# Underwater survey vehicle for 2,500 m

**Who and why**
- A research ship maps the deep seabed from a deck with no room for a heavy cable winch.
- It needs a work-class ROV, piloted over a thin optical line or sent off alone.

**Numbers**
- One vehicle a year.
- Depth 2,500 m in sea water; stored on deck in sun and frost.
- Through the hangar: at most 3.2 m long, 2.3 m wide, 2.4 m high, on its own feet.
- At most 2.1 t with the mapping instruments aboard.
- 0.8 m/s ahead for 3 hours on the bottom; it must also hold station in every direction.

**What it carries**
- 220 kg of payload at the bow. Existing racks bolt down on two patterns of four M12, each 70 mm across by 210 mm fore and aft, 950 mm apart.
- Two multibeam arrays, 410 x 140 x 150 mm and 23 kg each, at right angles. They look down, at 45° or ahead, as set on deck.
- A video camera: pan 70° to each side, tilt 20° up to 80° down.
- A still camera and flash: from ahead to straight down.
- 500 m of 3 mm optical line, paid out and taken in by the vehicle. Under load it may not bend tighter than 60 mm radius. The vehicle must be able to part from it.

**Handling and safety**
- Lifted at one point; allow twice its weight, 15° off plumb.
- If power fails at depth it rises unaided. Nothing may fall off on deck or on the crane, and nobody reaches under it.
- Lines and fenders touch the bow during recovery.

**Who makes it**
- A small welding and machining shop, working in one-offs. Its lathe swings 300 mm.

**Design reasoning**

## What 2,500 m and one hook ask

Pressure is 1,028 x 9.81 x 2,500 = 25.2 MPa. Whatever is hollow must resist that, flood, or be full of oil. The lift is 2 x 1,800 kg x 9.81 = 35 kN. The optical line carries no power, so all energy rides aboard.

Drag at 0.8 m/s, with about 2.3 m² of front and a coefficient of 1, is ½ x 1,028 x 2.3 x 0.8² = 760 N.

## Float above, weight below

A welded cage, 1,050 x 1,680 mm between post centres, has three levels at 60, 550 and 1,150 mm. Batteries lie on the lowest, electronics and winder in the middle, and foam on top, so the vehicle rights itself. Two spine plates along the middle carry the lifting eye, both lateral thrusters and the camera head.

| Choice | Taken | Alternative, sized | Why it loses |
|---|---|---|---|
| Lift | 28 foam blocks, about 1,180 L: 1.18 x (1,028 − 415) = 723 kg | Empty pod tube: displaces 71 kg/m, weighs 60 | 11 kg/m, so over 60 m of tube |
| Pressure-proof room | Six pods, 296 mm outside | One hull of the same length and volume: bore 244 x √6 = 598 mm | The lathe swings 300 |
| Vertical thrust | Two vertical thrusters, and main ones that tilt | Two more fixed 280 mm thrusters | Two 320 mm shafts through 570 mm of foam take 92 L, 56 kg of lift |
| Sonar angle | Rigging screw, set on deck | The same rotator as the cameras | It gives 24 N m; the 78 kg head needs about 160 |
| Drop weight on deck | Magnet plus two latches worked by depth | Magnet alone, or hand pins | The first drops it with power off; the second needs a hand under the keel |

## Six pods, one tube

The tube has a 244 mm bore and is 292 mm across at its waists. There the hoop stress is 2 x 25.2 x 146² / (146² − 122²) = 167 MPa, against 276 for 6061-T6.

A dry cap is 62 mm thick. As a supported plate it bears 1.24 x 25.2 x (123/62)² = 123 MPa, roughly doubled at a central port. That is too near 6061's yield, so dry caps are 7075-T6, which yields at about 420 in plate this thick. The ballast tank's caps are wet on the stretched face, where 7075 can crack; they are 6061 and 87 mm thick.

Two pods hold 13 kWh at 150 V for propulsion, one holds 6 kWh at 48 V, and the others are drives, electronics and ballast.

## Thrust, and what turns what

The thruster and winder motors and the rotators are full of oil at 0.3 bar above the sea, so shaft seals never see 252 bar.

| Axis | Needs | Has |
|---|---|---|
| Main propellers, 2 | 380 N each at 0.8 m/s | 12.3 N m direct, about 460 N |
| Vertical and lateral, 4 | station keeping | 4.8 N m direct, about 260 N each |
| Main tilt, 2 | little: the saddle grips at the stator's middle, and thrust crosses the axis | 24 N m, braked |
| Video tilt | 5.1 kg x 9.81 x 0.16 m = 8 N m in air | 24 N m |
| Video pan | friction and drag; the axis is upright | 24 N m |
| Still camera, flash | under 15 N m, even with 14.4 kg 100 mm off axis | 24 N m |
| Level wind | line pull with the guide at the drum's edge: 440 N x 0.047 m = 21 N m | 24 N m |
| Winder | line tension | 4.8 x 8 x 0.92 = 35 N m: 280 N on a full drum, 440 N on the core |

One rotator serves seven axes: a frameless motor, a 100:1 strain wave reducer and a spring brake. On the tilt axes, thrust acts about 125 mm from the reducer's bearing: 460 x 0.125 = 58 N m of tipping moment. The drives cap the main motors at their rated 12.3 N m, as the 34 N m they can peak at would bring about 160. The bearing's rating must confirm the 58.

## Line, hook and drop weight

The drum holds π/4 x (252² − 160²) x 153.6 / 3² = 508 m. Its core radius is 80 mm, and guide, meter and bell mouth are flared to 60. A cutter parts the line.

The lifting eye is 30 mm S355. Pulled sideways at 15°, its 80 mm neck bears 9.1 kN x 165 mm / 12,000 mm³ = 126 MPa, plus 14 in tension.

A pod's bare room is π/4 x 2.44² x 6.36 = 29.7 L. Flooded, it costs 30.6 kg, and the drop weight must outlift that. Of steel, 270 x 310 x 65 mm, it gives 5.42 x (7.85 − 1.028) = 37 kg of lift; 220 mm long it would give 26. It weighs 42.5 kg, or 417 N, and the magnet holds 2,200. At 2 g each of the two latch bolts bears 417 N x 18 mm / 168 mm³ = 45 MPa.

Each latch is a 25 mm piston with air behind it. At 5 m the sea pushes with 25 N and the spring, at 45 N, keeps the bolt home; by about 32 m the bolt should be drawn. Then only the magnet holds, and it lets go without power.

## Pieces for a one-off shop

| Pieces | Material | Process and what it asks |
|---|---|---|
| Rails, posts, beams, stays | 6061-T6 tube | Sawn or coped, welded; 6 mm flood holes |
| Spines, arches, brackets | 6061-T6 or 5052 plate | Laser cut; bent pieces in 5052, with wide radii |
| Guards, booms | 6061-T4 | Bent, then welded to bolted plates |
| Pods, motor and rotator housings | 6061-T6, dry caps 7075-T6 | Turned, hard anodised; all under 300 mm across |
| Shafts, rotator outputs | 316 | Turned; motor shafts ground |
| Propellers, ducts | PA12 | Printed; no mould for a few pieces |
| Floors, skids, sonar housing | HDPE | Routed or sawn; room for shrinkage |
| Hoods | ASA, 4 to 4.5 mm | Vacuum formed; 3° draft |
| Drop and trim weights | S235 | Flame cut; sawn |

Bought: foam, batteries, drives, frameless motors, reducers, gearbox, instruments, lamps, connectors, compensators.

## Cables and hoses

Cables run in the open along the frame, where they can be inspected. Three trunks link the electronics pod to an oil-filled box at the bow. Each main thruster's cable and hose pass a clamp, then a free loop that allows ±90°. One compensator feeds the seven motors; the other feeds rotators, junction boxes and the winder's gearbox.

## Building it and opening it

1. Weld the frame; fit eye and shims.
2. Fill and test motors and rotators on the bench.
3. Fit head instruments, winder, lateral thrusters, magnet and pump.
4. Pressure test the pods and slide them in from the side; then floor, skids and weights.
5. Add the other thrusters, foam, hoods, cameras, sonar head and guards.
6. Lay cables and trim in a pool.

Both electronics trays draw out to port with the pods in place. The drives' tray needs the port main thruster tilted upright.

## Check against the brief

| Target | Verdict |
|---|---|
| 2,500 m | Sums hold for tubes and central ports; every pod to be tested |
| 3.2 x 2.3 x 2.4 m | Met: 2.81 x 1.92 x 2.13 m; a spare lead hanging to port makes it about 2.05 wide |
| 2.1 t | Met: about 1.8 t |
| 0.8 m/s, 3 hours | To be tested: 920 N against 760; about 6.4 of 13 kWh, the rest for transit |
| Station keeping | To be tested; thrust on all three axes |
| 220 kg, M12 patterns | Strength met with its centre over the pads: at 2 g each deck rail bears 2.16 kN x 315 mm / 18,600 mm³ = 37 MPa, against about 110 beside a weld. Buoyancy falls short: a full payload takes the place of the mapping instruments and of trim weights, and above 89 kg in water it must bring its own foam, about 16 L for each 10 kg. Question to the buyer before release: what do the loaded racks weigh in water, where does their centre lie, and can they take that foam? |
| Multibeam angles | Met: pinned at 0, 45 and 90°, on deck only |
| Video camera | Met: 90° and 80° pan, 30° up, 90° down |
| Still camera, flash | Met: 0 to 90° |
| 500 m line, 60 mm bend | Met: the drum takes 508 m by the sum, with 10 mm of flange beyond that. A few turns must stay on it, so it carries 505 m: five turns on the core keep 5 x π x 0.163 = 2.6 m, and 500 m can pay out. Bend met: 60 mm at the tightest loaded place |
| Rises without power | To be tested: from neutral trim the drop weight gives 37 kg, and with one pod fully flooded 37 − 30.6 = 6.4 kg of lift remain |
| Nothing falls on deck | Latches to be tested. The price: no drop in shallow water. After a drop, a new weight goes in from below, with the vehicle raised. It must then rest on a fixed stand, off the crane, while a lift table brings the weight in; how to work the latches from beside it is to be worked out before release. The model lacks a way to work the latches from beside the vehicle |
| One-point lift | Eye met, 140 MPa against about 345; welded frame to be proof loaded |
| Parting from the line | Cutter at the stern; to be tested. It needs 48 V from the service battery, so without power a caught line could hold the vehicle down: the cutter must get an energy store and trigger of its own, which the model lacks |
| Lines and fenders at the bow | Open: tube guards on both sides, to be tested, but the sonar head stands about 550 mm ahead of them, and the video camera above it about 400, with nothing before either. Guards across the bow for both, clear of the sonar's beams and its swing and of the camera's, must be added |
| Sun and frost on deck | To be tested; frame tubes drain, and floor panels have room to shrink |
| 300 mm lathe, one a year | To be checked: the largest turned piece, the pod tube, is 296 mm across. Its waists start 160 mm in from the ends, so the lathe must clear 296 mm over its carriage, not only over its bed; if it can't, a larger one must turn the tubes |

design.py (build123d, millimetres) builds the pieces and their assembly, and ends with product, the parts list, where each made piece names the folder of its shop programs. Its other words: bodies: what moves as one, the first standing still; joins: how the copies of a body hold; joints: a tree, each at 0 in the pose drawn; stops: copies that meet at the end of a range; loops: pins that close a linkage; couples: gears, screws, belts and cables; springs: their two ends; cables: drawn only; order: each copy with the way it comes from, and how far; show: about six seconds of the product at work; carries: the load of its use; yearly: how many are made in a year; spec: the ratings, loads, sizes and flows of such a product; drives: what moves each axis; tools: tool points with their payload; balances: it walks, flies, swims or balances. Part 1 of 6:

FILE: design.py
"""Hybrid survey vehicle for 2,500 m in its mapping fit: welded frame, foam float under a hood, six thrusters, sonar head, still camera and flash."""

import contextlib
import functools
import math

from build123d import *


UP, DOWN = (Align.CENTER, Align.CENTER, Align.MIN), (Align.CENTER, Align.CENTER, Align.MAX)
X, Y, Z = Vector(1, 0, 0), Vector(0, 1, 0), Vector(0, 0, 1)  # to port, aft, up
SIDES = (1, -1)  # port, starboard
PORT_THREAD, POWER_THREAD, TRUNK_THREAD = 12.7, 19.05, 25.4  # 1/2-20 UNF, 3/4-16 UNF and 1-14 UNS, for subsea bulkhead connectors
PITCH = {3: 0.5, 4: 0.7, 5: 0.8, 6: 1, 8: 1.25, 10: 1.5, 12: 1.75, PORT_THREAD: 25.4 / 20, 16: 2, POWER_THREAD: 25.4 / 16, 20: 2.5, TRUNK_THREAD: 25.4 / 14}
CLEAR = {3: 3.4, 4: 4.5, 5: 5.5, 6: 6.6, 8: 9, 10: 11, 12: 13, 16: 17, 20: 21}
CORE = {3: 2.5, 4: 3.3, 5: 4.2, 6: 5, 8: 6.8, 10: 8.5, 12: 10.2, PORT_THREAD: 11.5, 16: 14, POWER_THREAD: 17.5, TRUNK_THREAD: 23.5}
WASHERS = {  # bore, outside, thickness; the wide ones go on plastics and foam
    "Washer M5": (5.3, 10, 1), "Washer M8": (8.4, 16, 1.6), "Washer M10": (10.5, 20, 2), "Washer M12": (13, 24, 2.5), "Thick washer M6": (6.4, 17, 3),
    "Wide washer M6": (6.4, 18, 1.6), "Wide washer M8": (8.4, 24, 2), "Wide washer M10": (11, 34, 3), "Wide washer M16": (17.5, 56, 5),
}
PLATE = 8  # most welded and bent plates
CONNECTOR_L, CONNECTOR_THREAD_L, CONNECTOR_HOLE, TAIL_L = 62, 16, 30, 45
POWER_CONNECTOR_L, TRUNK_SLEEVE = 70, 40
DOWEL_PRESS, DOWEL_PLAY = 0.02, 0.05  # a dowel's hole is so much under its size in one piece, and over it in the other
OIL_THREAD, OIL_TUBE, FITTING_L, FITTING_THREAD_L = 6, 6, 19, 5  # push-in fittings

# Frame
POST_X, POST_Y = 525, (-500, 200, 1180)
BASE_Z, DECK_Z, TOP_Z = 60, 550, 1150  # centres of the three decks
BOX, WALL, POST_D, RAIL_D, BRACE_D, COPE_TIP = 60, 5, 60, 55, 45, 12
POST_FOOT, BRACE_WALL, CROSS_WALL = BASE_Z - RAIL_D / 2, 3, 8
FLOOD_D, FLOOD_END = 6, 40  # every tube floods and drains, or the sea would crush it
SLEEVE_D, SLEEVE_HOLE, ROD_SLEEVE_D, ROD_SLEEVE_HOLE = 18, 18.2, 24, 24.2  # welded in wherever a bolt clamps across a tube
KNEE_RUN, KNEE_FOOT, KNEE_T = 130, 56, 10
DECK_LOW, DECK_TOP, TOP_LOW, TOP_TOP = DECK_Z - BOX / 2, DECK_Z + BOX / 2, TOP_Z - BOX / 2, TOP_Z + BOX / 2
INNER_X = POST_X - BOX / 2
CROSS_RAIL_Y, WINDER_BEAM_Y = (80, 640), 740  # the second rail and the beam
BOW_BEAM_Y, DECK_STRINGER_X = -870, (160, 300)  # the inner stringers lie over the camera hangers
BRACES = {"bow": (35, 450), "aft": (35, 740)}  # lean from upright, and where the foot stands; the aft one, behind the drive pod and the stern jet
PAD_X, PAD_Y, PAD_POCKET, PAD_SCREW_Y = (385, 565), (-935, -695), (125, 180, 45), (25, 85)
PAYLOAD_HOLES = (70, 210)  # four M12 in each pad
LUG_X, LUG_Y, LUG_H, LUG_GAP = 545, -905, 125, 16
BEARER_X, BEARER_W, BEARER_T, LOW_BEARER_Y = 170, 60, 20, (-520, 1200)
BEARER_Z = BASE_Z + RAIL_D / 2
LOW_TOP, HIGH_TOP = BEARER_Z + BEARER_T, DECK_TOP + BEARER_T
FLOOR_T, FLOOR_Y = 12, ((-470, 50), (110, 610), (670, 1150))
FLOOR_SCREW_Y = ((-440, -180, 20), (140, 440, 570), (700, 900, 1090))
FLOOR_HOLE = 10  # for M6 under a thick washer: the panels shrink in the cold and at depth
BASE_TUBE, BASE_TUBE_X, BASE_TUBE_Y = 35, (65, 325), (-505, 100)  # two open square tubes on the base
SKID_W, SKID_H, SKID_Y = 50, POST_FOOT, (POST_Y[0] + 40, POST_Y[2] + 25)  # under the side rails, clear of lamps, cameras and log
SKID_SCREW_Y, SKID_BEVEL, SKID_SINK = ((-400, -10), (420, 760, 1080)), 20, (18, 18)
STAND_Y, STAND_H, BAR_W, BAR_L = -360, 130, 110, 940
LOG_WINDOW, LOG_WINDOW_R = 220, 40  # passes all four beams of the down log
SPINE_GAP, SPINE_NOSE_Y = 35, -977
LATERAL_AT = ((-760, 1165), (770, 978))  # y and z of the bow and stern thrusters
SPINE_LOW, SPINE_LOBE, ARCH_T, ARCH_GAP = 1020, 142, 6, 48  # the spine's edge under the bow thruster, and its radius round the stern one
CROWN_W, CROWN_T, CROWN_Y = 320, 16, (-450, 560)
EYE_D, EYE_BORE, EYE_TANG, EYE_NECK_R, EYE_RISE, EYE_BOLT_DROP = 190, 90, 80, 15, 100, (170, 250)
EYE_T, EYE_DEPTH, EYE_LEAD, EYE_COAT = 30, 295, 10, 0.2  # the coat: room a side for zinc and paint
EYE_SHIM_T = (SPINE_GAP - EYE_T) / 2 - EYE_COAT

# Hood and foam
HOOD_X, HOOD_LOW, HOOD_NOTCH, HOOD_NOSE, HOOD_WALL = 685, 1135, 1290, -975, 4.5
HOOD_DRAFT, HOOD_FLANK, SHOULDER_R, SHOULDER_END, ARCH_FLAT, CROWN_R = 3, 320, 380, 70, 10, 700
TAIL_Y, TAIL_Z, NOSE_WALL, BAND_W, BAND_T, BAND_GAP, WELD_GAP = 570, 1000, 4, 100, 4, 1, 0.18
RIM_W, RIM_T, GLUE_LINE = 20, 6, 0.1
RECESS, RECESS_Z, RECESS_LEAN = (360, 410, 60, 160), 1335, 18  # width, height, lower and upper corners; its foot; its lean aft
HAND_HOLE, VENT_Y, VENT_LEAN, NOSE_VENT, TAIL_VENT = 70, (-150, 520), 35, (52, 16), 38
SKIRT_Z, SKIRT_Y, CROWN_SCREW_X, CROWN_SCREW_Y, OUTRIGGER_D = 1160, (-380, 80, 320, 540), 130, (-250, 90, 310, 520), 25
FOAM_T, FOAM_LAYERS, FOAM_X, FOAM_GAP = 95, 6, 35, 8
FOAM_DENSITY = 415  # kg/m3, syntactic foam for 3,000 m
FOAM_FORE, FOAM_AFT, KEEL_W, NOSE_LAYER, FOAM_NOTCH = (-465, 160), 240, 435, 3, (150, -860)
ROD_X, ROD_Y, ROD_L, ROD_HOLE = 250, (-400, -40, 440, 800), 780, 20
BOW_FOAM, BOW_FOAM_BOLT_X = ((70, 500), (1090, 1290)), (150, 420)
MAST_Y, MAST, MAST_SCREW, MODEM_X, MODEM_Y = -130, (130, 240, 255), 134, 105, 440
BEACON_AT, WELL, WELL_Y = (215, -600, 1755), (200, 130), -630  # beacon and flasher stand in two oval wells
CROWN_STUD_L = 20

# Pressure pods
POD_D, POD_BORE, POD_SEAT, POD_L = 296, 244, 246, 700  # slim enough for the lathe's swing
CAP_T, CAP_SPIGOT, CAP_PCD, CAP_SCREWS, CAP_RING_Z, PORT_PCD = 30, 32, 271, 4, (9, 22), 170
TANK_BOSS_D, TANK_BOSS_T, TANK_ANODE_R = 230, 25, 95
POD_RISE, CRADLE_T, CRADLE_H, CRADLE_W, STRAP_T, STRAP_BOLT, STRAP_GAP = 20, 40, 60, 376, 3, 162, 2
CRADLE_EAR, CRADLE_LUG, CRADLE_BOLT = 171, 14, 180
POD_WAIST, POD_WAIST_W, CAP_DOWEL = 292, CRADLE_T + 1, (6, 16)
DISC, DISC_COUNT, DISC_FREE, DISC_FITTED = (16, 8.2, 0.9), 12, 1.25, 1  # DIN 2093 A: 950 N on each strap, and 620 N when the pod has shrunk at depth
LOW_POD_Y, HIGH_POD_Y = (-80, 430, 810), (-260, 150, 540)  # service and two propulsion batteries; electronics, ballast, drives
TRAY_T, TRAY_W, TRAY_L, TRAY_FOOT_W, TRAY_FOOT_H, TRAY_BOLT = 8, 236, 616, 120, 62, (50, 45)
TRAY_DOWEL, TRAY_DOWEL_X, TRAY_SHOULDER, TRAY_TONGUE, LEAD_SLOT, LEAD_SLOT_AT = (4, 12), 30, 560, 140, (70, 28), (505, -88)
TRAY_RING_BORE, TRAY_RING_ROOT, TRAY_RING_T, TRAY_RING_BOLT = 200, 235, 12, 110
MATE_Y, PLUG_BODY, PLUG_NOSE, PLUG_SCREW, SOCKET_BODY = -TRAY_BOLT[0], (34, 32, 34), (16, 24, 24), 9, (26, 42, 50)  # along, across and above the tray
MATE_GAP = 3  # between plug and socket, which mate from 0 to 5: the hull takes 0.8 of it at 252 bar, and the tray's length may stray by 1
UNIT_EAR_X, UNIT_EAR_T, UNIT_ROW, UNIT_FIRST, PRECHARGE_AT = 57, 4, 35, 80, 508
FAN_AT, FAN_SIDE, FAN_T, FAN_BORE, FAN_PITCH = 579, 60, 25, 57, 50

# Thrusters
MAIN = dict(od=136, stator=115, stack=75, over=6.5, gap_d=87, bore=72, rim=2.8, slots=24, poles=28, prop=280, hub=66, pitch=240, port=POWER_THREAD, port_r=42)
SIDE = dict(od=104, stator=85, stack=46, over=5.5, gap_d=63, bore=51, rim=2.2, slots=18, poles=20, prop=194, hub=58, pitch=150, port=PORT_THREAD, port_r=32)
SERVO = dict(stator=60, stack=10, over=4.5, gap_d=43, bore=33, rim=1.8, slots=18, poles=20)
# N m and degrees a second. The peaks are the motors' own; the drives cap the main ones at their rated torque. At rated torque a main thruster gives about 460 N at 880 rpm, and a side one 260 N at 1,500 rpm.
MOTOR_RATINGS = {"Main": dict(rated=12.3, peak=34, speed=6600), "Side": dict(rated=4.8, peak=13, speed=10800)}
STATOR_Z, NOSE_Z, NOSE_PCD, NOSE_PILOT, MOTOR_CAP_T, MOTOR_PORT_R = 24, 62, 64, 46, 16, 32  # the nose lies NOSE_Z beyond the stack's length
CAP_SEAT, NOSE_SEAT, JOURNAL, END_PLAY = 46.98, 47.01, 25.01, 0.3  # N7, H7 and k6 for a 6005; each bearing takes the thrust one way
HUB_Z, HUB_L, HUB_PLAY, PIN_Z, PIN_D, PIN_L, PROP_SHAFT = 16, 50, 0.3, 21, 6, 32, 16  # from the nose
PIN_SLOT = (PIN_L + 8, PIN_D + 0.3, 8.5)
DUCT_LEAD, DUCT_RING, DUCT_D, DUCT_FLANGE, DUCT_PCD, DUCT_SEAT, SEAL_KEEPER = 12, 14, 230, 268, 250, 4, 33
SADDLE_W, SADDLE_FOOT, SADDLE_BOLT, SADDLE_EAR, SADDLE_AT = 50, 90, 92, 102, 60
TILT_AT, TILT_PLATE_T, TILT_BLOCK = (300, 870), 12, (30, BOX, 170)
TILT_X = INNER_X - TILT_BLOCK[0]
MAIN_LEAD_D, LEAD_CLAMP, LEAD_CLAMP_PITCH = 14, (TILT_BLOCK[0], 53, 27), 29  # the clamp: along its bores, across them and high
VERTICAL_X, VERTICAL_Y, GUARD_T, GUARD_R, GUARD_ROOT, GUARD_BOLT_Y = 785, (-570, 1080), 40, 140, (105, 420), (150, 260, 370)

# Rotator, one size for seven axes
ROT_D, ROT_BORE, ROT_L, ROT_CAP_PCD, ROT_FOOT_PCD = 104, 86, 180, 95, 64
ROT_CASE, ROT_WEB, ROT_STATOR, ROT_SEAT, ROT_BOARD_Z = (14, 158), (68, 74), 84, 134, 32
ROT_OUT_D, ROT_OUT_PCD, ROT_PILOT, ROT_LEAD_R, ROT_CAP_TOP, ROT_OIL_R = 60, 42, 20, 25.5, 174, 25
REDUCER = dict(od=84, flange=7, pcd=74, body=64, depth=28.5, out_z=20, out_d=54, out_pcd=40, low=35.5, in_d=32, in_pcd=25.5, bore=19, shaft=24, ratio=100)
GALLERY_D, OIL_NOTCH, BLEED_Z, BLEED_FLAT, BLEED_TURN = 7, (8, 4), 162.5, 51, 45
BRAKE_D, BRAKE_L, BRAKE_PCD, BRAKE_BORE, BRAKE_FLAT = 46, 25, 40, 6, 2.5
BOARD_T, JOINT_BOARD_D, JOINT_BOARD_PCD, SAFETY_BOARD, SPACER_H = 1.6, 82, 73, (124, 84), 8
UNITS = {  # length and height
    "Motor drive": (100, 38), "Contactor": (60, 55), "Insulation monitor": (26, 45), "Computer": (130, 45), "Inertial unit": (100, 60),
    "Converter": (100, 30), "Multiplexer": (120, 35), "Fuse box": (76, 45), "Precharge unit": (24, 45), "Safety board": (SAFETY_BOARD[1], SPACER_H + BOARD_T),
}
INLET_AT, MOTOR_PADS_AT, BRAKE_PADS_AT, HALL_PADS_AT = (0, 25), (0, -27), (28, 0), (-28, 3)  # where the leads meet the boards
SAFETY_PLUGS = {"supply": (-30, 36), "bus": (-30, -38), "leak": (-18, -51), "cutter": (30, 38), "contactor": (30, -38), "magnet": (12, -51)}
LEAD_HOLE, INLET_PITCH, BRIDGE_PITCH = 1.6, 4.8, 14
ROD_D, ENCODER_Z, ENCODER_ROD_L, ROD_BUSH, ROD_BUSH_Z = 3, 36, 125, (6, 4), 77
ENCODER_MAGNET, MAGNET_CUP, MAGNET_POCKET = (6, 3), (8, 8), (6.1, 2)  # diameter and height of each

# Camera head
HEAD_X, HEAD_Z, PAN_AT, PAN_Z = (-45, 350), (900, 1272), (85, -1060), 1280
TILT_FOOT, TILT_RISE, CAMERA_PAN, CAMERA_DOWN = 70, 72, 65, 65
PAN_RANGE, TILT_RANGE = (-90, 80), (-30, 90)  # from ahead and from level
CAMERA_D, CAMERA_PAD, CAMERA_AHEAD, CAMERA_SCREW = 118, 74, 35, 22
YOKE_W, YOKE_R, YOKE_SEAT = 70, 72, 63
LOG_AT, HEAD_BOX_AT, SCANNER_AT, HEAD_CAMERA_AT = (48, 1090), (180, 1120), (296, 1100), (170, 942)  # x and z on the head plate
HEAD_INLET_X, HEAD_INLET_HOLE = 36, 20  # the head box takes its oil from behind
LOG_DOWN, LOG_SEAT, LOG_PLATE, LOG_WINDOW_Z = 45, 75, (110, 135), 1196
FRONT_LOG, DOWN_LOG = dict(d=125, length=95, disc=50, foot=45), dict(d=190, length=125, disc=74, foot=45)

# Still camera and flash
STILL_AT, HANGER_X, STILL_REACH, STILL_RISE = (-740, 310), 175, 155, 40
COLLAR_AF, COLLAR_H, COLLAR_BORE, COLLAR_PCD, COLLAR_LEG = 230, 70, 151, 182, 30
COLLAR_CUT, COLLAR_SCREW = 48, 28
BELL_T, BELL_FLAT, BELL_R, BELL_LEAN, BELL_LIP, BELL_PCD, FLASH_L = 1.5, 46, 210, (37, 2), (20, 20), 70, 155
BELL_HOLE, BELL_CORNER, STAY_D, STAY_TURN = 50, 5, 8, 55

# Sonar head
SONAR_PLAN = ((95, -1415), (186, -1325), (212, -1240), (212, -860))  # port half
SONAR_Z, SONAR_SHELF = (82, 234), ((-290, 345), -700)
SONAR_SCREWS = ((0, -1400), (165, -1322), (197, -1150), (197, -900))
SONAR_SLOT = (12, PLATE)  # in the cold and at depth the housing shrinks toward its cheek screws, and the top screws follow in slots
WINDOW, FRONT_WINDOW_Z, CORNER_WINDOW = (162, 76), 158, (186, -1302, 62)  # the last: x, y and the way it faces
ARRAY_L, ARRAY_W, ARRAY_H, ARRAY_DROP, ARRAY_HOLES = 410, 140, 150, 28, (330, 90)
CORNER_WINDOW_L, WINDOW_DEPTH, ARRAY_R = 138, 50, 20
TX_Y, RX_AT, PROBE_AT, TX_PLUG_Y = -1120, (137, -785), (71, -1360), 60
PROBE_STALK = 125
PIVOT_AT, PIVOT_X, PIVOT_BLOCK, PIVOT_Z, CLAMP_R, SECTOR_T = (-865, 315), 305, 40, (254, 400), 45, 10
SECTOR_GAP, SECTOR_TOP, SHOULDER_SCREW, PIVOT_BUSH = WASHERS["Washer M12"][2], 49, (12, 16), (14, 12, 20, 1)  # the bush: outside, length, flange and its thickness
INDEX_R, INDEX_ANGLES, INDEX_PIN, INDEX_PULL, INDEX_HOLE, INSERT = 38, (0, 45, 90), (10, 60), 20, 10.2, (10, 14)
LEVER_AT, RIGGING_AT, LEVER_T, LEVER_R, LEVER_FOOT, RIB_H = (-960, 370), (POST_Y[0], 490), 12, 18, (-1030, -922), (50, 20)  # y and z of the rigging screw's two pins
FORK_W, FORK_GAP, FORK_L, BARREL_D, BARREL_L, RIGGING_STUD = 30, LEVER_T + 2.4, 45, 26, 225, (16, 215)
SONAR_POST_D, SONAR_STAY_D, SONAR_STAY_Z = 36, 22, 380
CHEEK_Y, CHEEK_T, CHEEK_SCREWS = (-985, -862), 6, ((-885, 125), (-925, 175))

# Guards, booms and lamps
BOW_PLATE_X, BOW_PLATE_Y, BOW_PLATE_Z = PAD_X[1] + PLATE, (-925, -680), (520, 612)
GUARD_D, INNER_GUARD_D, GUARD_WALL, GUARD_BEND, GUARD_ROOT_Z, FOOT_Z = 35, 30, 3, 90, 545, 135
GUARD_Y, INNER_GUARD_Y, GUARD_KNEE_X, GUARD_LEG_X, GUARD_HEEL_Y = -850, -705, 695, 660, -815
CLAMP_W, CLAMP_H, CLAMP_T, CLAMP_BOLT = 96, 40, 38, 39
BOOM_D, BOOM_AT, BOOM_KNEE_X, BOOM_BEND, BOOM_TURN, BOOM_TIP = 25, (-880, 592), 845, 60, 77, 125
LAMP_POST, LAMP_POST_S, LAMP_SCREW_S, LAMP_REACH, SPOT_RISE = 50, (55, 290), 85, 105, 45  # S: along the boom's tip from its knee
LAMP_POST_R, LAMP_DOWN = 12, 20
FLOOD_DOWEL, FLOOD_DOWEL_R, SPOT_PIN, SPOT_PIN_DROP = (4, 12), 11, (4, 40), 10  # they keep the lamps' aim
BASE_LAMP_AT, BASE_LAMP_PCD, SPOT_STUD_L = ((345, 190), (-435, 190)), 84, 20
BAR_UNITS_X = {"log": -300, "probe": -35, "white": 245, "steel": 405}
CABLE_STRAP_X, CABLE_STRAP_W, CABLE_STRAP_T, CABLE_STRAP_DROP = (360, 422), 22, 2, 30  # round the bow beam and round the pad
DECK_BOX, DECK_BOX_AT, DECK_BOX_GLANDS, BOX_PLATE_T = (170, 110, 420), (20, -670), 11, 10

# Winder, ballast and drop weight
DRUM_AT, DRUM_D, DRUM_CORE, DRUM_L, DRUM_FLANGE, DRUM_BORE, DRUM_PCD, DRUM_DRAIN = (850, 705), 272, 160, 174, 10, 128, 144, 16
DRUM_FILLET, DRUM_WEB, DRUM_DOWEL, DRUM_SPIGOT, LINE_D, LINE_PACK_D = 3, 16, (5, 12), 3, 3, 252
RAMP_R, RAMP_W, RAMP_Z, RAMP_ANGLES = 40, 6, 30, (127, 45)  # the ramp leaves the core at the first angle, and has passed its wall at the second
LINE_CLAMP, LINE_CLAMP_SCREW, LINE_CLAMP_RUN = (16, 18, 20), 7, 24
STUB_D, STUB_BORE, STUB_BUSH, DRIVE_DOG, DOG_SLOT = 40, 25, (44, 10), 5, (5.4, 10)
BEARING_D, BEARING_FLANGE, BEARING_L, BEARING_T, BEARING_PCD, BEARING_HOLE, STUB_GAP = 80, 120, 28, 10, 100, 10, 6
LINE_BEND, GUIDE_D, GUIDE_BORE, GUIDE_GROOVE, CIRCLIP_T = 60, 40, 12, (37.5, 1.85), 1.75  # the line's least radius under load; the groove: DIN 471
LINE_GUIDE, BELL_MOUTH = dict(d=48, ahead=14, throat=26, behind=46), dict(d=136, ahead=26, throat=34, behind=38)  # from the plate's face
GEARBOX = dict(d=100, length=150, flange=132, pcd=118, out_d=40, out_pcd=31.5, out_z=HUB_Z + 4, hub=50, hub_l=76, ratio=8, efficiency=0.92)
ADAPTER_GROOVE = (10, 7)
CHEEK_W, CHEEK_FOOT, CHEEK_BOLT, FAR_CHEEK_GAP = 180, 55, (35, 70), 18
WINDER_DECK_X, WINDER_DECK_Y, LEVEL_Y, LEVEL_ARM, LINE_RISE = 210, (WINDER_BEAM_Y, 1230), 1110, 140, 44
WINDER_Z = DECK_TOP + PLATE
SHELF_Z = WINDER_Z + ROT_L
STERN_POST_Y, STERN_Y, STERN_W, METER_Y, CUTTER_Y = 1200, 1370, 130, 1225, 1305
STERN_GUSSET, STERN_GUSSET_TOE, STERN_GUSSET_X = (120, 100), 10, 21  # along the shelf and down the post
COMPENSATOR_AT, COMPENSATOR_H, COMPENSATOR_STUD_L, ANODE_Y, STOP_AT = (150, 1130), 222, 25, (-260, 480), (-80, 1200)
PUMP_Y, PUMP_RISE, PUMP_SCREW, PUMP_OUTLET, TANK_FITTING_L = HIGH_POD_Y[1], 70, 22, 178, 28
PIPE_D, PIPE_WALL, PIPE_BEND, PIPE_GRIP, PIPE_X = 10, 1.5, 25, 12, 448
WEIGHT, WEIGHT_Y, WEIGHT_TOP, MAGNET_D, MAGNET_PCD = (270, 310, 65), 290, 90, 100, 118  # 37 kg of lift: more than a flooded pod costs
LATCH_X, LATCH_Z, LATCH_LUG, LATCH_HOLE, LATCH_CLEAR = BEARER_X - BEARER_W / 2, 55, (66, 12), (16, 20), 0.5
LATCH_D, LATCH_FLANGE, LATCH_PCD, LATCH_BORE, LATCH_MOUTH, LATCH_PORT = 35, 58, 46, 25, (27, 7), 4.5
LATCH_PISTON, LATCH_NOSE, LATCH_STROKE, LATCH_POCKET, LATCH_RING_Z = 50, 30, 18, (19, 32), 12
LATCH_BACKUP, BACKUP_SCARF = (21, LATCH_BORE, 1.4), (30, 0.3)  # the ring on the O-ring's air side: bore, outside, thickness; angle and gap of its cut
LATCH_SPRING = dict(wire=1.8, outer=18, active_coils=12, free_length=75, fitted_length=LATCH_POCKET[1] + LATCH_STROKE)  # 45 N, and 77 N with the bolt drawn
TRIM, TRIM_HOLE, TRIM_Y, TRIM_COUNT = (400, 80, 25), 14, (POST_Y[0] + 10, 1045, 1135), (9, 7, 6)  # one weight; the fore and the two aft stacks


def sin(a):
    return math.sin(math.radians(a))


def cos(a):
    return math.cos(math.radians(a))


def tan(a):
    return math.tan(math.radians(a))


def at(origin, z=Z, x=None):
    """A place whose z axis, and x axis if given, point as stated."""
    return Location(Plane(Vector(origin), x_dir=x, z_dir=z))


def ring(pcd, count, start=0, z=0):
    return [(pcd / 2 * cos(start + 360 * k / count), pcd / 2 * sin(start + 360 * k / count), z) for k in range(count)]


def outline(points, plane=Plane.XY):
    """A polygon; a third number rounds that corner."""
    with BuildSketch() as sketch:
        Polygon(*[p[:2] for p in points], align=None)
        for u, v, radius in (p for p in points if len(p) > 2):
            fillet(sketch.vertices().sort_by_distance((u, v))[0], radius)
    return plane * sketch.sketch


def half_section(points):
    """Half the section of a round piece, from (diameter, z); a third number chamfers that corner."""
    corners = []
    for k, (d, z, *edge) in enumerate(points):
        here = Vector(d / 2, z)
        beside = [Vector(p[0] / 2, p[1]) for p in (points[k - 1], points[(k + 1) % len(points)])]
        corners += [here + (other - here).normalized() * edge[0] for other in beside] if edge else [here]
    return outline([(c.X, c.Y) for c in corners], Plane.XZ)


def ring_groove(d, z, cord, backup=0):
    """The corners of an O-ring groove about z in a spigot for the bore d, rising along z: 20% squeeze, 75% fill, and room above for a back-up ring of that thickness."""
    half, root = round(0.66 * cord, 1), d - 1.6 * cord
    return [(d - 0.1, z - half), (root, z - half), (root, z + half + backup), (d - 0.1, z + half + backup)]


def sink(d, depth):
    """A hole down from each of the current locations."""
    Cylinder(d / 2, depth, align=DOWN, mode=Mode.SUBTRACT)


def tap(d, depth):
    """A blind tapped hole, drilled three pitches deeper."""
    sink(d, depth)
    sink(CORE[d], depth + math.ceil(3 * PITCH[d]))


def dowel_hole(size, pressed=True):
    """For half of a dowel of that diameter and length."""
    d, long = size
    sink(d - DOWEL_PRESS if pressed else d + DOWEL_PLAY, long / 2 + 3)


def rotator_foot(turn=0):
    """Holes for a rotator's foot, its connector, its oil fitting and its bleed screw."""
    with BuildSketch() as holes:
        Circle(CONNECTOR_HOLE / 2)
        SlotCenterToCenter(2 * ROT_OIL_R, 18, rotation=turn)
        with PolarLocations(ROT_FOOT_PCD / 2, 4, 45):
            Circle(CLEAR[6] / 2)
    return holes.sketch


def oil_ports(radius, turn, through):
    """One for the hose and one for the bleed screw, down from the current location."""
    with PolarLocations(radius, 2, turn):
        sink(OIL_THREAD, 12)
        sink(CORE[OIL_THREAD], through)


def flood_holes(*places):
    """Through both walls of a tube; each place is (point on its axis, way)."""
    with Locations(*[at(*place) for place in places]):
        Cylinder(FLOOD_D / 2, BOX + 2, mode=Mode.SUBTRACT)


def output_holes(depth):
    """Holes for a rotator's pilot and its three screws."""
    sink(ROT_PILOT + 0.2, depth)
    with PolarLocations(ROT_OUT_PCD / 2, 3, 90):
        sink(CLEAR[8], depth)


def instrument_foot(reach):
    """Holes for an instrument's lead and its two screws."""
    Circle(13, mode=Mode.SUBTRACT)
    with Locations((0, reach), (0, -reach)):
        Circle(CLEAR[6] / 2, mode=Mode.SUBTRACT)


# ---------------------------------------------------------------- frame


def box_tube(length, upright=(), across=()):
    """Square tube along z; holes are (z, diameter), along y or along x."""
    with BuildPart() as tube:
        with BuildSketch():
            RectangleRounded(BOX, BOX, WALL)
            Rectangle(BOX - 2 * WALL, BOX - 2 * WALL, mode=Mode.SUBTRACT)
        extrude(amount=length)
        for way, holes in ((Y, upright), (X, across)):
            for z, d in holes:
                with Locations(at(Z * z + way * BOX / 2, way)):
                    sink(d, BOX)
        flood_holes((Z * FLOOD_END, Y), (Z * (length - FLOOD_END), Y))
    return tube.part


def round_tube(d, length, wall=WALL, leans=(0, 0), open_foot=False):
    """Round tube along z, its ends mitred toward x."""
    with BuildPart() as tube:
        with BuildSketch(Plane.XY.offset(-d)):
            Circle(d / 2)
            Circle(d / 2 - wall, mode=Mode.SUBTRACT)
        extrude(amount=length + 2 * d)
        split(bisect_by=Plane((0, 0, 0), z_dir=(-sin(leans[0]), 0, cos(leans[0]))), keep=Keep.TOP)
        split(bisect_by=Plane((0, 0, length), z_dir=(-sin(leans[1]), 0, cos(leans[1]))), keep=Keep.BOTTOM)
        flood_holes(*[(Z * z, Y) for z in (FLOOD_END, length - FLOOD_END)[open_foot:]])
    return tube.part


def coped_rail(span, against, corners=(), up=Y, wall=WALL, sleeves=()):
    """A base rail along z between two tubes that lie along y; at a corner its +x side is mitred against the next rail. Sleeves are (z, way)."""
    with BuildPart() as rail:
        with BuildSketch(Plane.XY.offset(COPE_TIP)):
            Circle(RAIL_D / 2)
            Circle(RAIL_D / 2 - wall, mode=Mode.SUBTRACT)
        extrude(amount=span - 2 * COPE_TIP)
        with Locations(at((0, 0, 0), Y), at((0, 0, span), Y)):
            Cylinder(against / 2, BOX, mode=Mode.SUBTRACT)
        for end in corners:
            split(bisect_by=Plane((0, 0, span * end), z_dir=(-1, 0, 1 - 2 * end)), keep=Keep.TOP)
        flood_holes(*[(Z * (span / 2 + s * (span / 2 - POST_D / 2 - FLOOD_END)), up) for s in SIDES])
        for z, way in sleeves:
            with Locations(at(Z * z + way * BOX / 2, way)):
                sink(SLEEVE_HOLE, BOX)
    return rail.part


def make_lower_post():
    return round_tube(POST_D, DECK_LOW - POST_FOOT, open_foot=True)


def make_end_rail():
    return coped_rail(2 * POST_X, POST_D, (0, 1))


def make_fore_rail():
    return coped_rail(POST_Y[1] - POST_Y[0], POST_D, (0,), X + Y, sleeves=[(y - POST_Y[0], Y) for y in SKID_SCREW_Y[0]])


def make_aft_rail():
    return coped_rail(POST_Y[2] - POST_Y[1], POST_D, (1,), X + Y, sleeves=[(y - POST_Y[1], Y) for y in SKID_SCREW_Y[1]])


def make_cross_rail():
    return coped_rail(2 * POST_X, RAIL_D, up=X, wall=CROSS_WALL)


def make_base_tube():
    with BuildPart() as tube:
        with BuildSketch():
            RectangleRounded(BASE_TUBE, BASE_TUBE, BRACE_WALL)
            Rectangle(BASE_TUBE - 2 * BRACE_WALL, BASE_TUBE - 2 * BRACE_WALL, mode=Mode.SUBTRACT)
        extrude(amount=BASE_TUBE_Y[1] - BASE_TUBE_Y[0])
    return tube.part


def make_knee():
    """A flat strut across the corner between a post and a base rail."""
    with BuildPart() as knee:
        extrude(outline([(0, KNEE_RUN), (KNEE_RUN, 0), (KNEE_RUN + KNEE_FOOT, 0), (0, KNEE_RUN + KNEE_FOOT)]), KNEE_T)
    return knee.part


def tube_sleeve(d, bolt):
    with BuildPart() as sleeve:
        with BuildSketch():
            Circle(d / 2)
            Circle(CLEAR[bolt] / 2, mode=Mode.SUBTRACT)
        extrude(amount=BOX)
    return sleeve.part


def make_bolt_sleeve():
    return tube_sleeve(SLEEVE_D, 10)


def make_rod_sleeve():
    return tube_sleeve(ROD_SLEEVE_D, 16)


def make_upper_post():
    return box_tube(TOP_LOW - DECK_TOP)


def make_deck_rail():
    return box_tube(POST_Y[2] + BOX / 2 - PAD_Y[1])


def top_rail(guard_y, way):
    start = POST_Y[0] - BOX / 2
    return box_tube(POST_Y[2] - POST_Y[0] + BOX, [(guard_y + way * y - start, SLEEVE_HOLE) for y in GUARD_BOLT_Y])


def make_port_top_rail():
    return top_rail(VERTICAL_Y[0], 1)


def make_starboard_top_rail():
    return top_rail(VERTICAL_Y[1], -1)


def make_cross_beam():
    return box_tube(2 * INNER_X)


def make_top_bow_beam():
    return box_tube(2 * INNER_X, across=[(INNER_X + s * x, SLEEVE_HOLE) for s in SIDES for x in BOW_FOAM_BOLT_X])


def make_bow_beam():
    return box_tube(2 * PAD_X[0])


def make_deck_stringer():
    return box_tube(POST_Y[0] - BOW_BEAM_Y - BOX)


def make_fore_stringer():
    return box_tube(POST_Y[1] - POST_Y[0] - BOX, [(y - POST_Y[0] - BOX / 2, CLEAR[16]) for y in ROD_Y[:2]])


def make_aft_stringer():
    return box_tube(POST_Y[2] - POST_Y[1] - BOX, [(y - POST_Y[1] - BOX / 2, ROD_SLEEVE_HOLE) for y in ROD_Y[2:]])


def brace(name):
    lean = BRACES[name][0]
    return round_tube(BRACE_D, (TOP_LOW - DECK_TOP) / cos(lean), BRACE_WALL, (lean, lean))


def make_bow_brace():
    return brace("bow")


def make_aft_brace():
    return brace("aft")


def make_stand():
    return box_tube(STAND_H)


def make_stern_post():
    return box_tube(ROT_L)


def bearer(span, holes):
    """Flat bar along y, with tapped holes (y, thread)."""
    with BuildPart() as bar:
        with Locations((0, sum(span) / 2)):
            Box(BEARER_W, span[1] - span[0], BEARER_T, align=UP)
        for y, d in holes:
            with Locations((0, y, BEARER_T)):
                sink(d, BEARER_T)
    return bar.part


def make_low_bearer():
    straps = [(y + s * CRADLE_BOLT, 8) for y in LOW_POD_Y for s in SIDES]
    return bearer(LOW_BEARER_Y, [*straps, (PUMP_Y + PUMP_SCREW, 10), *[(y, 12) for y in TRIM_Y[1:]], *[(y, 6) for row in FLOOR_SCREW_Y for y in row]])


def make_high_bearer():
    return bearer((POST_Y[0] - BOX / 2, WINDER_BEAM_Y - 5), [(TRIM_Y[0], 12), *[(y, 10) for y in ANODE_Y], *[(y + s * CRADLE_BOLT, 8) for y in HIGH_POD_Y for s in SIDES]])


def make_beacon_bar():
    return bearer([-s * (BEACON_AT[0] + 35) for s in SIDES], [(s * BEACON_AT[0], 16) for s in SIDES])


def make_corner_pad():
    """An arm or a payload rack bolts on top; the guards bolt to its outer face."""
    wide, long = PAD_X[1] - PAD_X[0], PAD_Y[1] - PAD_Y[0]
    with BuildPart() as pad:
        Box(wide, long, BOX, align=UP)
        chamfer(pad.edges().filter_by(Axis.Z).group_by(Axis.X)[0], 25)
        with BuildSketch():
            RectangleRounded(*PAD_POCKET[:2], 20)
        extrude(amount=PAD_POCKET[2], mode=Mode.SUBTRACT)
        with Locations(*[at((wide / 2, s * y, BOX / 2), X) for s in SIDES for y in PAD_SCREW_Y]):
            tap(10, 18)
        with Locations((0, 0, BOX)), GridLocations(*PAYLOAD_HOLES, 2, 2):
            tap(12, 24)
    return pad.part


def make_anchor_lug():
    with BuildPart() as lug:
        with BuildSketch():
            add(outline([(-28, 0), (50, 0), (24, LUG_H + 24, 20), (-28, LUG_H + 24, 20)]))
            with Locations((0, LUG_H)):
                Circle(CLEAR[12] / 2, mode=Mode.SUBTRACT)
        extrude(amount=PLATE)
    return lug.part


def make_anchor_bush():
    with BuildPart() as bush:
        revolve(half_section([(CLEAR[12], 0), (40, 0, 1), (40, LUG_GAP - 0.2, 1), (CLEAR[12], LUG_GAP - 0.2)]), Axis.Z)
    return bush.part


def make_instrument_bar():
    with BuildPart() as bar:
        with BuildSketch():
            RectangleRounded(BAR_L, BAR_W, 10)
            for name, x in BAR_UNITS_X.items():
                with Locations((x, 0)):
                    instrument_foot(DOWN_LOG["foot"] if name == "log" else 22)
        extrude(amount=PLATE)
    return bar.part


def make_box_plate():
    """Seat of the deck junction box, across the two inner stringers."""
    with BuildPart() as plate:
        with BuildSketch():
            RectangleRounded(2 * DECK_STRINGER_X[0] + BOX - 20, DECK_BOX[1] + 60, 10)
            with Locations(*[(DECK_BOX_AT[0], s * (DECK_BOX[1] / 2 + 14)) for s in SIDES]):
                Circle(4, mode=Mode.SUBTRACT)
        extrude(amount=BOX_PLATE_T)
    return plate.part


def make_magnet_bridge():
    with BuildPart() as bridge:
        with BuildSketch():
            Rectangle(2 * BEARER_X - BEARER_W, 150)
            Circle(MAGNET_D / 2 + 0.5, mode=Mode.SUBTRACT)
            with PolarLocations(MAGNET_PCD / 2, 4, 45):
                Circle(3, mode=Mode.SUBTRACT)
        extrude(amount=PLATE)
    return bridge.part


def make_latch_lug():
    """Hangs under a low bearer and carries one of the drop weight's latches."""
    (wide, thick), low = LATCH_LUG, -LATCH_FLANGE / 2
    with BuildPart() as lug:
        with BuildSketch():
            add(outline([(-wide / 2, low, 20), (wide / 2, low, 20), (wide / 2, BEARER_Z - LATCH_Z), (-wide / 2, BEARER_Z - LATCH_Z)]))
            Circle(PIVOT_BUSH[0] / 2, mode=Mode.SUBTRACT)
            with PolarLocations(LATCH_PCD / 2, 2):
                Circle(2.5, mode=Mode.SUBTRACT)
        extrude(amount=thick)
    return lug.part


def make_tilt_block():
    with BuildPart() as block:
        Box(*TILT_BLOCK)
        with Locations(at((0, -BOX / 2, 0), -Y)):
            tap(8, 20)  # for the lead clamp
    return block.part


def make_tilt_plate():
    back = POST_Y[1] - BOX / 2 - TILT_AT[0]
    with BuildPart() as plate:
        with BuildSketch():
            add(outline([(back, -TILT_BLOCK[2] / 2), (62, -58, 25), (62, 58, 25), (back, TILT_BLOCK[2] / 2)]))
            add(rotator_foot(90), mode=Mode.SUBTRACT)
        extrude(amount=TILT_PLATE_T)
    return plate.part


def make_hanger():
    """Carries the still camera's or the flash's rotator. Its whole top edge is welded on both sides, along a stringer and under both beams: 16 MPa in a lift at 2 g."""
    high = DECK_LOW - STILL_AT[1]
    with BuildPart() as plate:
        with BuildSketch():
            add(outline([(-56, -56, 30), (56, -56, 30), (POST_Y[0] - STILL_AT[0] - 5, high), (BOW_BEAM_Y - STILL_AT[0] + 20, high), (-56, 60)]))
            add(rotator_foot(), mode=Mode.SUBTRACT)
            with Locations((30, high - 75)):
                SlotOverall(150, 60, mode=Mode.SUBTRACT)
        extrude(amount=TILT_PLATE_T)
    return plate.part


def make_winder_deck():
    with BuildPart() as deck:
        with BuildSketch():
            with Locations((0, sum(WINDER_DECK_Y) / 2)):
                RectangleRounded(2 * WINDER_DECK_X, WINDER_DECK_Y[1] - WINDER_DECK_Y[0], 15)
            with Locations((0, LEVEL_Y)):
                add(rotator_foot(90), mode=Mode.SUBTRACT)
            with Locations((0, DRUM_AT[0] + 25)):
                RectangleRounded(DRUM_L + 10, 210, 5, mode=Mode.SUBTRACT)  # the drum's flanges dip in here
            with Locations(*[(x + way * CHEEK_BOLT[0], DRUM_AT[0] + s * CHEEK_BOLT[1]) for x, way in CHEEK_FACES for s in SIDES], STOP_AT):
                Circle(4, mode=Mode.SUBTRACT)
            with Locations(*[(s * COMPENSATOR_AT[0], COMPENSATOR_AT[1]) for s in SIDES]):
                Circle(CLEAR[12] / 2, mode=Mode.SUBTRACT)
        extrude(amount=PLATE)
    return deck.part


CHEEK_FACES = ((DRUM_L / 2 + HUB_Z - PLATE, 1), (-DRUM_L / 2 - FAR_CHEEK_GAP, -1))  # inner faces of the winder's cheeks, and the way their feet point


def arch(inset=0, low=HOOD_LOW):
    """Port half of the hood's section, inset from the outside: flank, shoulder, a short flat and the crown. Two points make a line, three an arc."""
    x, z = HOOD_X - HOOD_FLANK * tan(HOOD_DRAFT), HOOD_LOW + HOOD_FLANK
    runs = []
    for radius, a, b in ((SHOULDER_R, HOOD_DRAFT, SHOULDER_END), (CROWN_R, SHOULDER_END, 90)):
        cx, cz = x - radius * cos(a), z - radius * sin(a)
        runs.append([(cx + (radius - inset) * cos(t), cz + (radius - inset) * sin(t)) for t in (a, (a + b) / 2, b)])
        x, z = cx + radius * cos(b) - ARCH_FLAT * sin(b), cz + radius * sin(b) + ARCH_FLAT * cos(b)
    knee = runs[0][0]
    return [[(knee[0] + (knee[1] - low) * tan(HOOD_DRAFT), low), knee], runs[0], [runs[0][-1], runs[1][0]], runs[1]]


CROWN_X, HOOD_TOP = arch()[-1][-1]
NOSE_Y = round(HOOD_NOSE + HOOD_X - CROWN_X)  # where the nose's corners begin
CROWN_Z = HOOD_TOP - HOOD_WALL - CROWN_T
SHOULDER = (arch()[1][0][0] - SHOULDER_R * cos(HOOD_DRAFT), arch()[1][0][1] - SHOULDER_R * sin(HOOD_DRAFT))  # centre of the shoulder's arc


def arch_face(inset=0, inner=0, low=TAIL_Z):
    """The half section as a face, from x = inner outward."""
    runs = arch(inset, low)
    with BuildSketch() as sketch:
        with BuildLine():
            for points in runs:
                Line(*points) if len(points) == 2 else ThreePointArc(*points)
            top = runs[-1][-1]
            Polyline(top, *([(inner, top[1])] if inner < top[0] - 1 else []), (inner, low), runs[0][0])
        make_face()
    return sketch.sketch


def hood_half_width(z, inset):
    """Half of how wide the hood is inside at the height z."""
    (_, knee), shoulder, *_ = arch(inset)
    if z <= knee[1]:
        return knee[0] + (knee[1] - z) * tan(HOOD_DRAFT)
    if z <= shoulder[-1][1]:
        return SHOULDER[0] + math.sqrt((SHOULDER_R - inset) ** 2 - (z - SHOULDER[1]) ** 2)
    return CROWN_X + math.sqrt(max((CROWN_R - inset) ** 2 - (z - HOOD_TOP + CROWN_R) ** 2, 0))


@functools.cache
def hood_body(inset=0):
    """The float's whole shape: the arch runs round the nose's corners, straight along the middle, and down over the tail."""
    quarter, half = Pos(0, NOSE_Y) * (Plane.XZ * arch_face(inset, CROWN_X)), Plane.XZ * arch_face(inset)
    corner = Axis((CROWN_X, NOSE_Y, 0), Z)
    with BuildPart() as body:
        revolve(quarter, corner, -90)
        extrude(quarter.rotate(corner, -90), CROWN_X, dir=-X)
        extrude(Pos(0, NOSE_Y) * half, TAIL_Y - NOSE_Y, dir=Y)
        revolve(Pos(0, TAIL_Y) * half, Axis((0, TAIL_Y, TAIL_Z), X), -88)
        mirror(about=Plane.YZ)
    return body.part


HOOD_PARTS = {  # from y, to y, the rim's height and the wall
    "nose": (HOOD_NOSE - 10, NOSE_Y, HOOD_NOTCH, NOSE_WALL),
    "fore": (NOSE_Y + WELD_GAP, POST_Y[1] - BAND_W / 2 - BAND_GAP, HOOD_LOW, HOOD_WALL),
    "aft": (POST_Y[1] + BAND_W / 2 + BAND_GAP, 1500, HOOD_LOW, HOOD_WALL),
}


def on_shoulder(side, y, lean, swing=0):
    """A place on the hood's shoulder, z outward; swing carries it round the nose."""
    out = Vector(side * cos(swing), -sin(swing), 0)
    return at(Vector(side * CROWN_X, y, SHOULDER[1]) + out * (SHOULDER[0] - CROWN_X + SHOULDER_R * cos(lean)) + Z * SHOULDER_R * sin(lean), out * cos(lean) + Z * sin(lean))


def on_skirt(side, y, inset=0):
    out = Vector(side * cos(HOOD_DRAFT), 0, sin(HOOD_DRAFT))
    return at(Vector(side * (HOOD_X - (SKIRT_Z - HOOD_LOW) * tan(HOOD_DRAFT)), y, SKIRT_Z) - out * inset, out, Y * side)


def hood_holes(name):
    """Places and diameters: vents, hand holes over the rods, screws, the mast's lead and the modem's stud."""
    if name == "nose":
        return [(on_shoulder(s, NOSE_Y, NOSE_VENT[1], NOSE_VENT[0]), HAND_HOLE) for s in SIDES]
    holes = [(on_shoulder(s, y, VENT_LEAN), HAND_HOLE) for s in SIDES for y in VENT_Y]
    holes += [(Pos(s * ROD_X, y, TAIL_Z - 5 + math.sqrt((HOOD_TOP - TAIL_Z) ** 2 - max(y - TAIL_Y, 0) ** 2)), HAND_HOLE) for s in SIDES for y in ROD_Y]
    holes += [(Pos(s * ROD_X, TAIL_Y, TAIL_Z) * Rot(-TAIL_VENT, 0, 0) * Pos(0, 0, HOOD_TOP - TAIL_Z - 5), HAND_HOLE) for s in SIDES]
    holes += [(Pos(0, POST_Y[1] + s * (EYE_D / 2 - 25), HOOD_TOP), HAND_HOLE) for s in SIDES]  # notches, so that the hoods lift straight off past the eye
    holes += [(on_skirt(s, y), CLEAR[8]) for s in SIDES for y in SKIRT_Y]
    holes += [(Pos(x, y, HOOD_TOP), CLEAR[8]) for x, y in CROWN_SCREWS + MAST_SCREWS]
    holes += [(Pos(x, y, HOOD_TOP), CLEAR[16]) for x, y in ((0, MAST_Y), (MODEM_X, MODEM_Y))]
    return [(place, d) for place, d in holes if HOOD_PARTS[name][0] < place.position.Y < HOOD_PARTS[name][1]]


RECESS_PLACE = Pos(0, HOOD_NOSE, RECESS_Z) * Rot(90 - RECESS_LEAN, 0, 0) * Pos(0, RECESS[1] / 2)

CROWN_SCREWS, MAST_SCREWS = [(s * CROWN_SCREW_X, y) for s in SIDES for y in CROWN_SCREW_Y], [(0, MAST_Y + s * MAST_SCREW) for s in SIDES]


def recess():
    wide, high, low, arched = RECESS
    return outline([(-wide / 2, -high / 2, low), (wide / 2, -high / 2, low), (wide / 2, high / 2, arched), (-wide / 2, high / 2, arched)])


def hood(name):
    y0, y1, low, wall = HOOD_PARTS[name]
    with BuildPart() as skin:
        add(hood_body())
        with Locations((0, (y0 + y1) / 2, low)):
            Box(2 * HOOD_X + 50, y1 - y0, HOOD_TOP, align=UP, mode=Mode.INTERSECT)
        add(hood_body(wall), mode=Mode.SUBTRACT)
        for place, d in hood_holes(name):
            with Locations(place):
                Cylinder(d / 2, 60, mode=Mode.SUBTRACT)
        if name == "nose":
            with BuildSketch(Plane(RECESS_PLACE)):
                add(recess())
            extrude(amount=80, both=True, mode=Mode.SUBTRACT)
            with BuildSketch(Plane.XY.offset(HOOD_TOP)), Locations(*[(s * BEACON_AT[0], WELL_Y) for s in SIDES]):
                SlotOverall(*WELL, rotation=90)
            extrude(amount=-80, mode=Mode.SUBTRACT)
    return skin.part


def make_nose_hood():  # a piece of its own, welded to the fore hood
    return hood("nose")


def make_nose_rim():  # the nose's turned-in lip would lock on the tool, so it is cemented on
    wide = hood_half_width(HOOD_NOTCH, 0)
    with BuildPart() as rim:
        with BuildSketch():
            SlotCenterToCenter(2 * CROWN_X, 2 * (wide - CROWN_X))
            SlotCenterToCenter(2 * CROWN_X, 2 * (wide - CROWN_X - RIM_W), mode=Mode.SUBTRACT)
            Rectangle(3 * wide, wide, align=(Align.CENTER, Align.MIN), mode=Mode.SUBTRACT)
        extrude(amount=RIM_T)
    return rim.part


def make_fore_hood():
    return hood("fore")


def make_aft_hood():
    return hood("aft")


def make_band():
    """The lifting arch's rolled flange, flush between the hoods."""
    foot = arch()[0][0]
    with BuildPart() as band:
        with BuildSketch(Plane.XZ):
            add(arch_face())
            add(arch_face(BAND_T), mode=Mode.SUBTRACT)
            with Locations(Pos(*foot) * Rot(0, 0, HOOD_DRAFT)):
                Rectangle(60, 400, align=(Align.CENTER, Align.MAX), mode=Mode.SUBTRACT)
            mirror(about=Plane.YZ)
        extrude(amount=BAND_W / 2, both=True)
        with Locations((0, 0, HOOD_TOP)):
            Box(SPINE_GAP + 2, EYE_TANG + 2, 20, mode=Mode.SUBTRACT)
    return band.part


def make_arch_plate():
    root = SPINE_GAP / 2 + PLATE
    with BuildPart() as plate:
        with BuildSketch():
            add(arch_face(BAND_T + 0.2, root, TOP_TOP))
            with Locations((0, CROWN_Z)):
                Rectangle(CROWN_W + 1, 40, align=(Align.CENTER, Align.MIN), mode=Mode.SUBTRACT)
            add(outline([(90, 1250, 30), (560, 1250, 20), (90, 1690, 20)]), mode=Mode.SUBTRACT)
            add(outline([(600, 1340, 15), (580, 1560, 60), (390, 1730, 60), (170, 1745, 10)]), mode=Mode.SUBTRACT)
        extrude(amount=ARCH_T)
    return plate.part


def make_spine():
    """One of two plates along the middle: they carry the lifting eye, both lateral thrusters and the camera head."""
    bow, (y, z), r = POST_Y[0] - BOX / 2 - 2, LATERAL_AT[1], SPINE_LOBE
    lobe = [(y - r, TOP_TOP), (y - r, z - r, r - 2), (y + r, z - r, r - 2), (y + r, TOP_TOP)]
    seat = [(BEACON_AT[1] + s * (BEARER_W / 2 + 5), BEACON_AT[2]) for s in SIDES]
    edge = [(SPINE_NOSE_Y, SPINE_LOW), (-620, SPINE_LOW, 40), (bow, 1110), (bow, TOP_TOP), *lobe, (POST_Y[2] + BOX / 2, TOP_TOP),
            (1150, 1500, 200), (900, 1720, 200), (CROWN_Y[1], CROWN_Z), (CROWN_Y[0], CROWN_Z), *seat, (-740, 1700, 200), (-890, 1480, 200), (-920, HEAD_Z[1]), (SPINE_NOSE_Y, HEAD_Z[1])]
    with BuildPart() as plate:
        with BuildSketch():
            add(outline(edge))
            for window in ([(-780, 1370), (-480, 1370), (-480, 1720), (-720, 1620)], [(-400, 1270), (60, 1270), (60, 1730), (-400, 1730)], [(340, 1270), (1090, 1270), (1050, 1470), (850, 1640), (340, 1730)]):
                add(outline([(*corner, 50) for corner in window]), mode=Mode.SUBTRACT)
            with Locations(*LATERAL_AT):
                Circle(DUCT_D / 2 + 1, mode=Mode.SUBTRACT)
                with PolarLocations(DUCT_PCD / 2, 4, 45):
                    Circle(3, mode=Mode.SUBTRACT)
            with Locations(*[(POST_Y[1], HOOD_TOP - drop) for drop in EYE_BOLT_DROP]):
                Circle(CLEAR[20] / 2, mode=Mode.SUBTRACT)
        extrude(amount=PLATE)
    return plate.part


def make_crown_plate():
    with BuildPart() as plate:
        with BuildSketch():
            with Locations((0, sum(CROWN_Y) / 2)):
                RectangleRounded(CROWN_W, CROWN_Y[1] - CROWN_Y[0], 20)
            with Locations((0, POST_Y[1])):
                Rectangle(SPINE_GAP + 2, EYE_TANG + 2, mode=Mode.SUBTRACT)
            with Locations(*[(s * 105, -70) for s in SIDES]):
                SlotOverall(240, 60, rotation=90, mode=Mode.SUBTRACT)
            with Locations(*CROWN_SCREWS, *MAST_SCREWS):
                Circle(4, mode=Mode.SUBTRACT)
            with Locations((0, MAST_Y)):
                Circle(CLEAR[16] / 2, mode=Mode.SUBTRACT)
            with Locations((MODEM_X, MODEM_Y)):
                Circle(8, mode=Mode.SUBTRACT)
        extrude(amount=CROWN_T)
    return plate.part


def make_lifting_eye():
    with BuildPart() as eye:
        with BuildSketch() as shape:
            Circle(EYE_D / 2)
            Rectangle(EYE_TANG, EYE_RISE + EYE_DEPTH, align=(Align.CENTER, Align.MAX))
            chamfer(shape.vertices().group_by(Axis.Y)[0], EYE_LEAD)
            fillet(shape.vertices().filter_by(lambda v: -EYE_D < v.Y < -EYE_BORE / 2), EYE_NECK_R)
            Circle(EYE_BORE / 2, mode=Mode.SUBTRACT)
            with Locations(*[(0, -EYE_RISE - drop) for drop in EYE_BOLT_DROP]):
                Circle(CLEAR[20] / 2, mode=Mode.SUBTRACT)
        extrude(amount=EYE_T)
    return eye.part


def make_eye_shim():
    """Faced to the gap that the welding leaves beside the eye, and slid in after it; it keeps the steel off the aluminium."""
    with BuildPart() as shim:
        with BuildSketch():
            RectangleRounded(EYE_TANG, EYE_DEPTH, EYE_LEAD, align=(Align.CENTER, Align.MAX))
            with Locations(*[(0, -drop) for drop in EYE_BOLT_DROP]):
                Circle(CLEAR[20] / 2, mode=Mode.SUBTRACT)
        extrude(amount=EYE_SHIM_T)
    return shim.part


OUTRIGGER_L = (on_skirt(1, 0, HOOD_WALL).position.X - POST_X - BOX / 2) / cos(HOOD_DRAFT)


def make_outrigger():
    with BuildPart() as bar:
        Cylinder(OUTRIGGER_D / 2, OUTRIGGER_L + 5, align=DOWN)
        split(bisect_by=Plane((0, 0, -OUTRIGGER_L), z_dir=(0, -sin(HOOD_DRAFT), cos(HOOD_DRAFT))), keep=Keep.TOP)
        tap(8, 20)
    return bar.part


def foam_slab(corners, holes, d=ROD_HOLE, reliefs=()):
    """Its maker cuts, seals and pressure-tests each block."""
    with BuildPart() as slab:
        with BuildSketch():
            add(outline(corners))
            with Locations(*holes):
                Circle(d / 2, mode=Mode.SUBTRACT)
            for y in reliefs:
                with Locations((POST_X, y)):
                    Circle(15, mode=Mode.SUBTRACT)  # over a thruster guard's bolt
        extrude(amount=FOAM_T)
    return slab.part


def foam_width(layer, y=0):
    """Room under the hood at the top of a layer."""
    top = TOP_TOP + layer * FOAM_T
    return 5 * math.floor(hood_half_width(TAIL_Z + math.hypot(top - TAIL_Z, max(y - TAIL_Y, 0)), HOOD_WALL + FOAM_GAP) / 5)


def fore_foam(layer):
    """From NOSE_LAYER up the slabs fill the nose too; behind the camera recess they are notched for its cables."""
    wide, (notch_x, notch_y) = foam_width(layer), FOAM_NOTCH
    radius = math.floor(wide - CROWN_X)
    front, corner = (NOSE_Y - radius, radius) if layer >= NOSE_LAYER else (FOAM_FORE[0], 60)
    inner = [(FOAM_X, notch_y), (notch_x, notch_y, 20), (notch_x, front)] if front < notch_y - 30 else [(FOAM_X, front)]
    return foam_slab([*inner, (wide, front, corner), (wide, FOAM_FORE[1], 15), (FOAM_X, FOAM_FORE[1])], [(ROD_X, y) for y in ROD_Y[:2]],
                     reliefs=[VERTICAL_Y[0] + y for y in GUARD_BOLT_Y if layer == 1])


def aft_foam(layer):
    end = TAIL_Y + 10 * math.floor(math.sqrt((HOOD_TOP - TAIL_Z - 35) ** 2 - (TOP_TOP + layer * FOAM_T - TAIL_Z) ** 2) / 10)
    stations = [round(TAIL_Y + (end - TAIL_Y) * part) for part in (0, 0.4, 0.7, 0.88, 1)]
    return foam_slab([(FOAM_X, FOAM_AFT), (foam_width(layer), FOAM_AFT, 15), *[(foam_width(layer, y), y) for y in stations[1:]], (FOAM_X, end)], [(ROD_X, y) for y in ROD_Y[2:]],
                     reliefs=[VERTICAL_Y[1] - y for y in GUARD_BOLT_Y if layer == 1])


def make_fore_foam_1():
    return fore_foam(1)


def make_fore_foam_2():
    return fore_foam(2)


def make_fore_foam_3():
    return fore_foam(3)


def make_fore_foam_4():
    return fore_foam(4)


def make_fore_foam_5():
    return fore_foam(5)


def make_fore_foam_6():
    return fore_foam(6)


def make_aft_foam_1():
    return aft_foam(1)


def make_aft_foam_2():
    return aft_foam(2)


def make_aft_foam_3():
    return aft_foam(3)


def make_aft_foam_4():
    return aft_foam(4)


def make_aft_foam_5():
    return aft_foam(5)


def make_aft_foam_6():
    return aft_foam(6)


def make_keel_foam():
    return foam_slab([(FOAM_X, FOAM_FORE[0], 15), (FOAM_X + KEEL_W, FOAM_FORE[0], 15), (FOAM_X + KEEL_W, FOAM_FORE[1], 15), (FOAM_X, FOAM_FORE[1], 15)], [(ROD_X, y) for y in ROD_Y[:2]])


def make_bow_foam():
    (x0, x1), (z0, z1) = BOW_FOAM
    return foam_slab([(x0, z0, 25), (x1, z0, 25), (x1, z1, 25), (x0, z1, 25)], [(x, TOP_Z) for x in BOW_FOAM_BOLT_X], 12)


def floor_panel(bay):
    y0, y1 = FLOOR_Y[bay]
    with BuildPart() as panel:
        with BuildSketch():
            with Locations((0, (y0 + y1) / 2)):
                RectangleRounded(2 * INNER_X - 4, y1 - y0, 20)
            with Locations(*[(s * BEARER_X, y) for s in SIDES for y in FLOOR_SCREW_Y[bay]]):
                Circle(FLOOR_HOLE / 2, mode=Mode.SUBTRACT)
            if bay == 0:
                with Locations((BAR_UNITS_X["log"], STAND_Y - LOG_WINDOW / 2)):
                    RectangleRounded(LOG_WINDOW, 2 * LOG_WINDOW, LOG_WINDOW_R, mode=Mode.SUBTRACT)
                with Locations((BAR_UNITS_X["steel"], STAND_Y), (BAR_UNITS_X["white"], STAND_Y)):
                    Circle(35, mode=Mode.SUBTRACT)
            if bay == 1:
                with Locations((0, WEIGHT_Y - 20)):
                    RectangleRounded(WEIGHT[0] + 30, WEIGHT[1] + 60, 12, mode=Mode.SUBTRACT)  # open at the panel's fore edge
                with Locations((0, WEIGHT_Y)):
                    RectangleRounded(2 * (LATCH_X + BEARER_W + 5), LATCH_LUG[0] + 20, 12, mode=Mode.SUBTRACT)  # room for the lugs, and to draw the latches
                with Locations(*BASE_LAMP_AT):
                    Circle(33, mode=Mode.SUBTRACT)
                    with PolarLocations(BASE_LAMP_PCD / 2, 2, 90):
                        Circle(CLEAR[6] / 2, mode=Mode.SUBTRACT)
        extrude(amount=FLOOR_T)
    return panel.part


def make_fore_floor():
    return floor_panel(0)


def make_middle_floor():
    return floor_panel(1)


def make_aft_floor():
    return floor_panel(2)
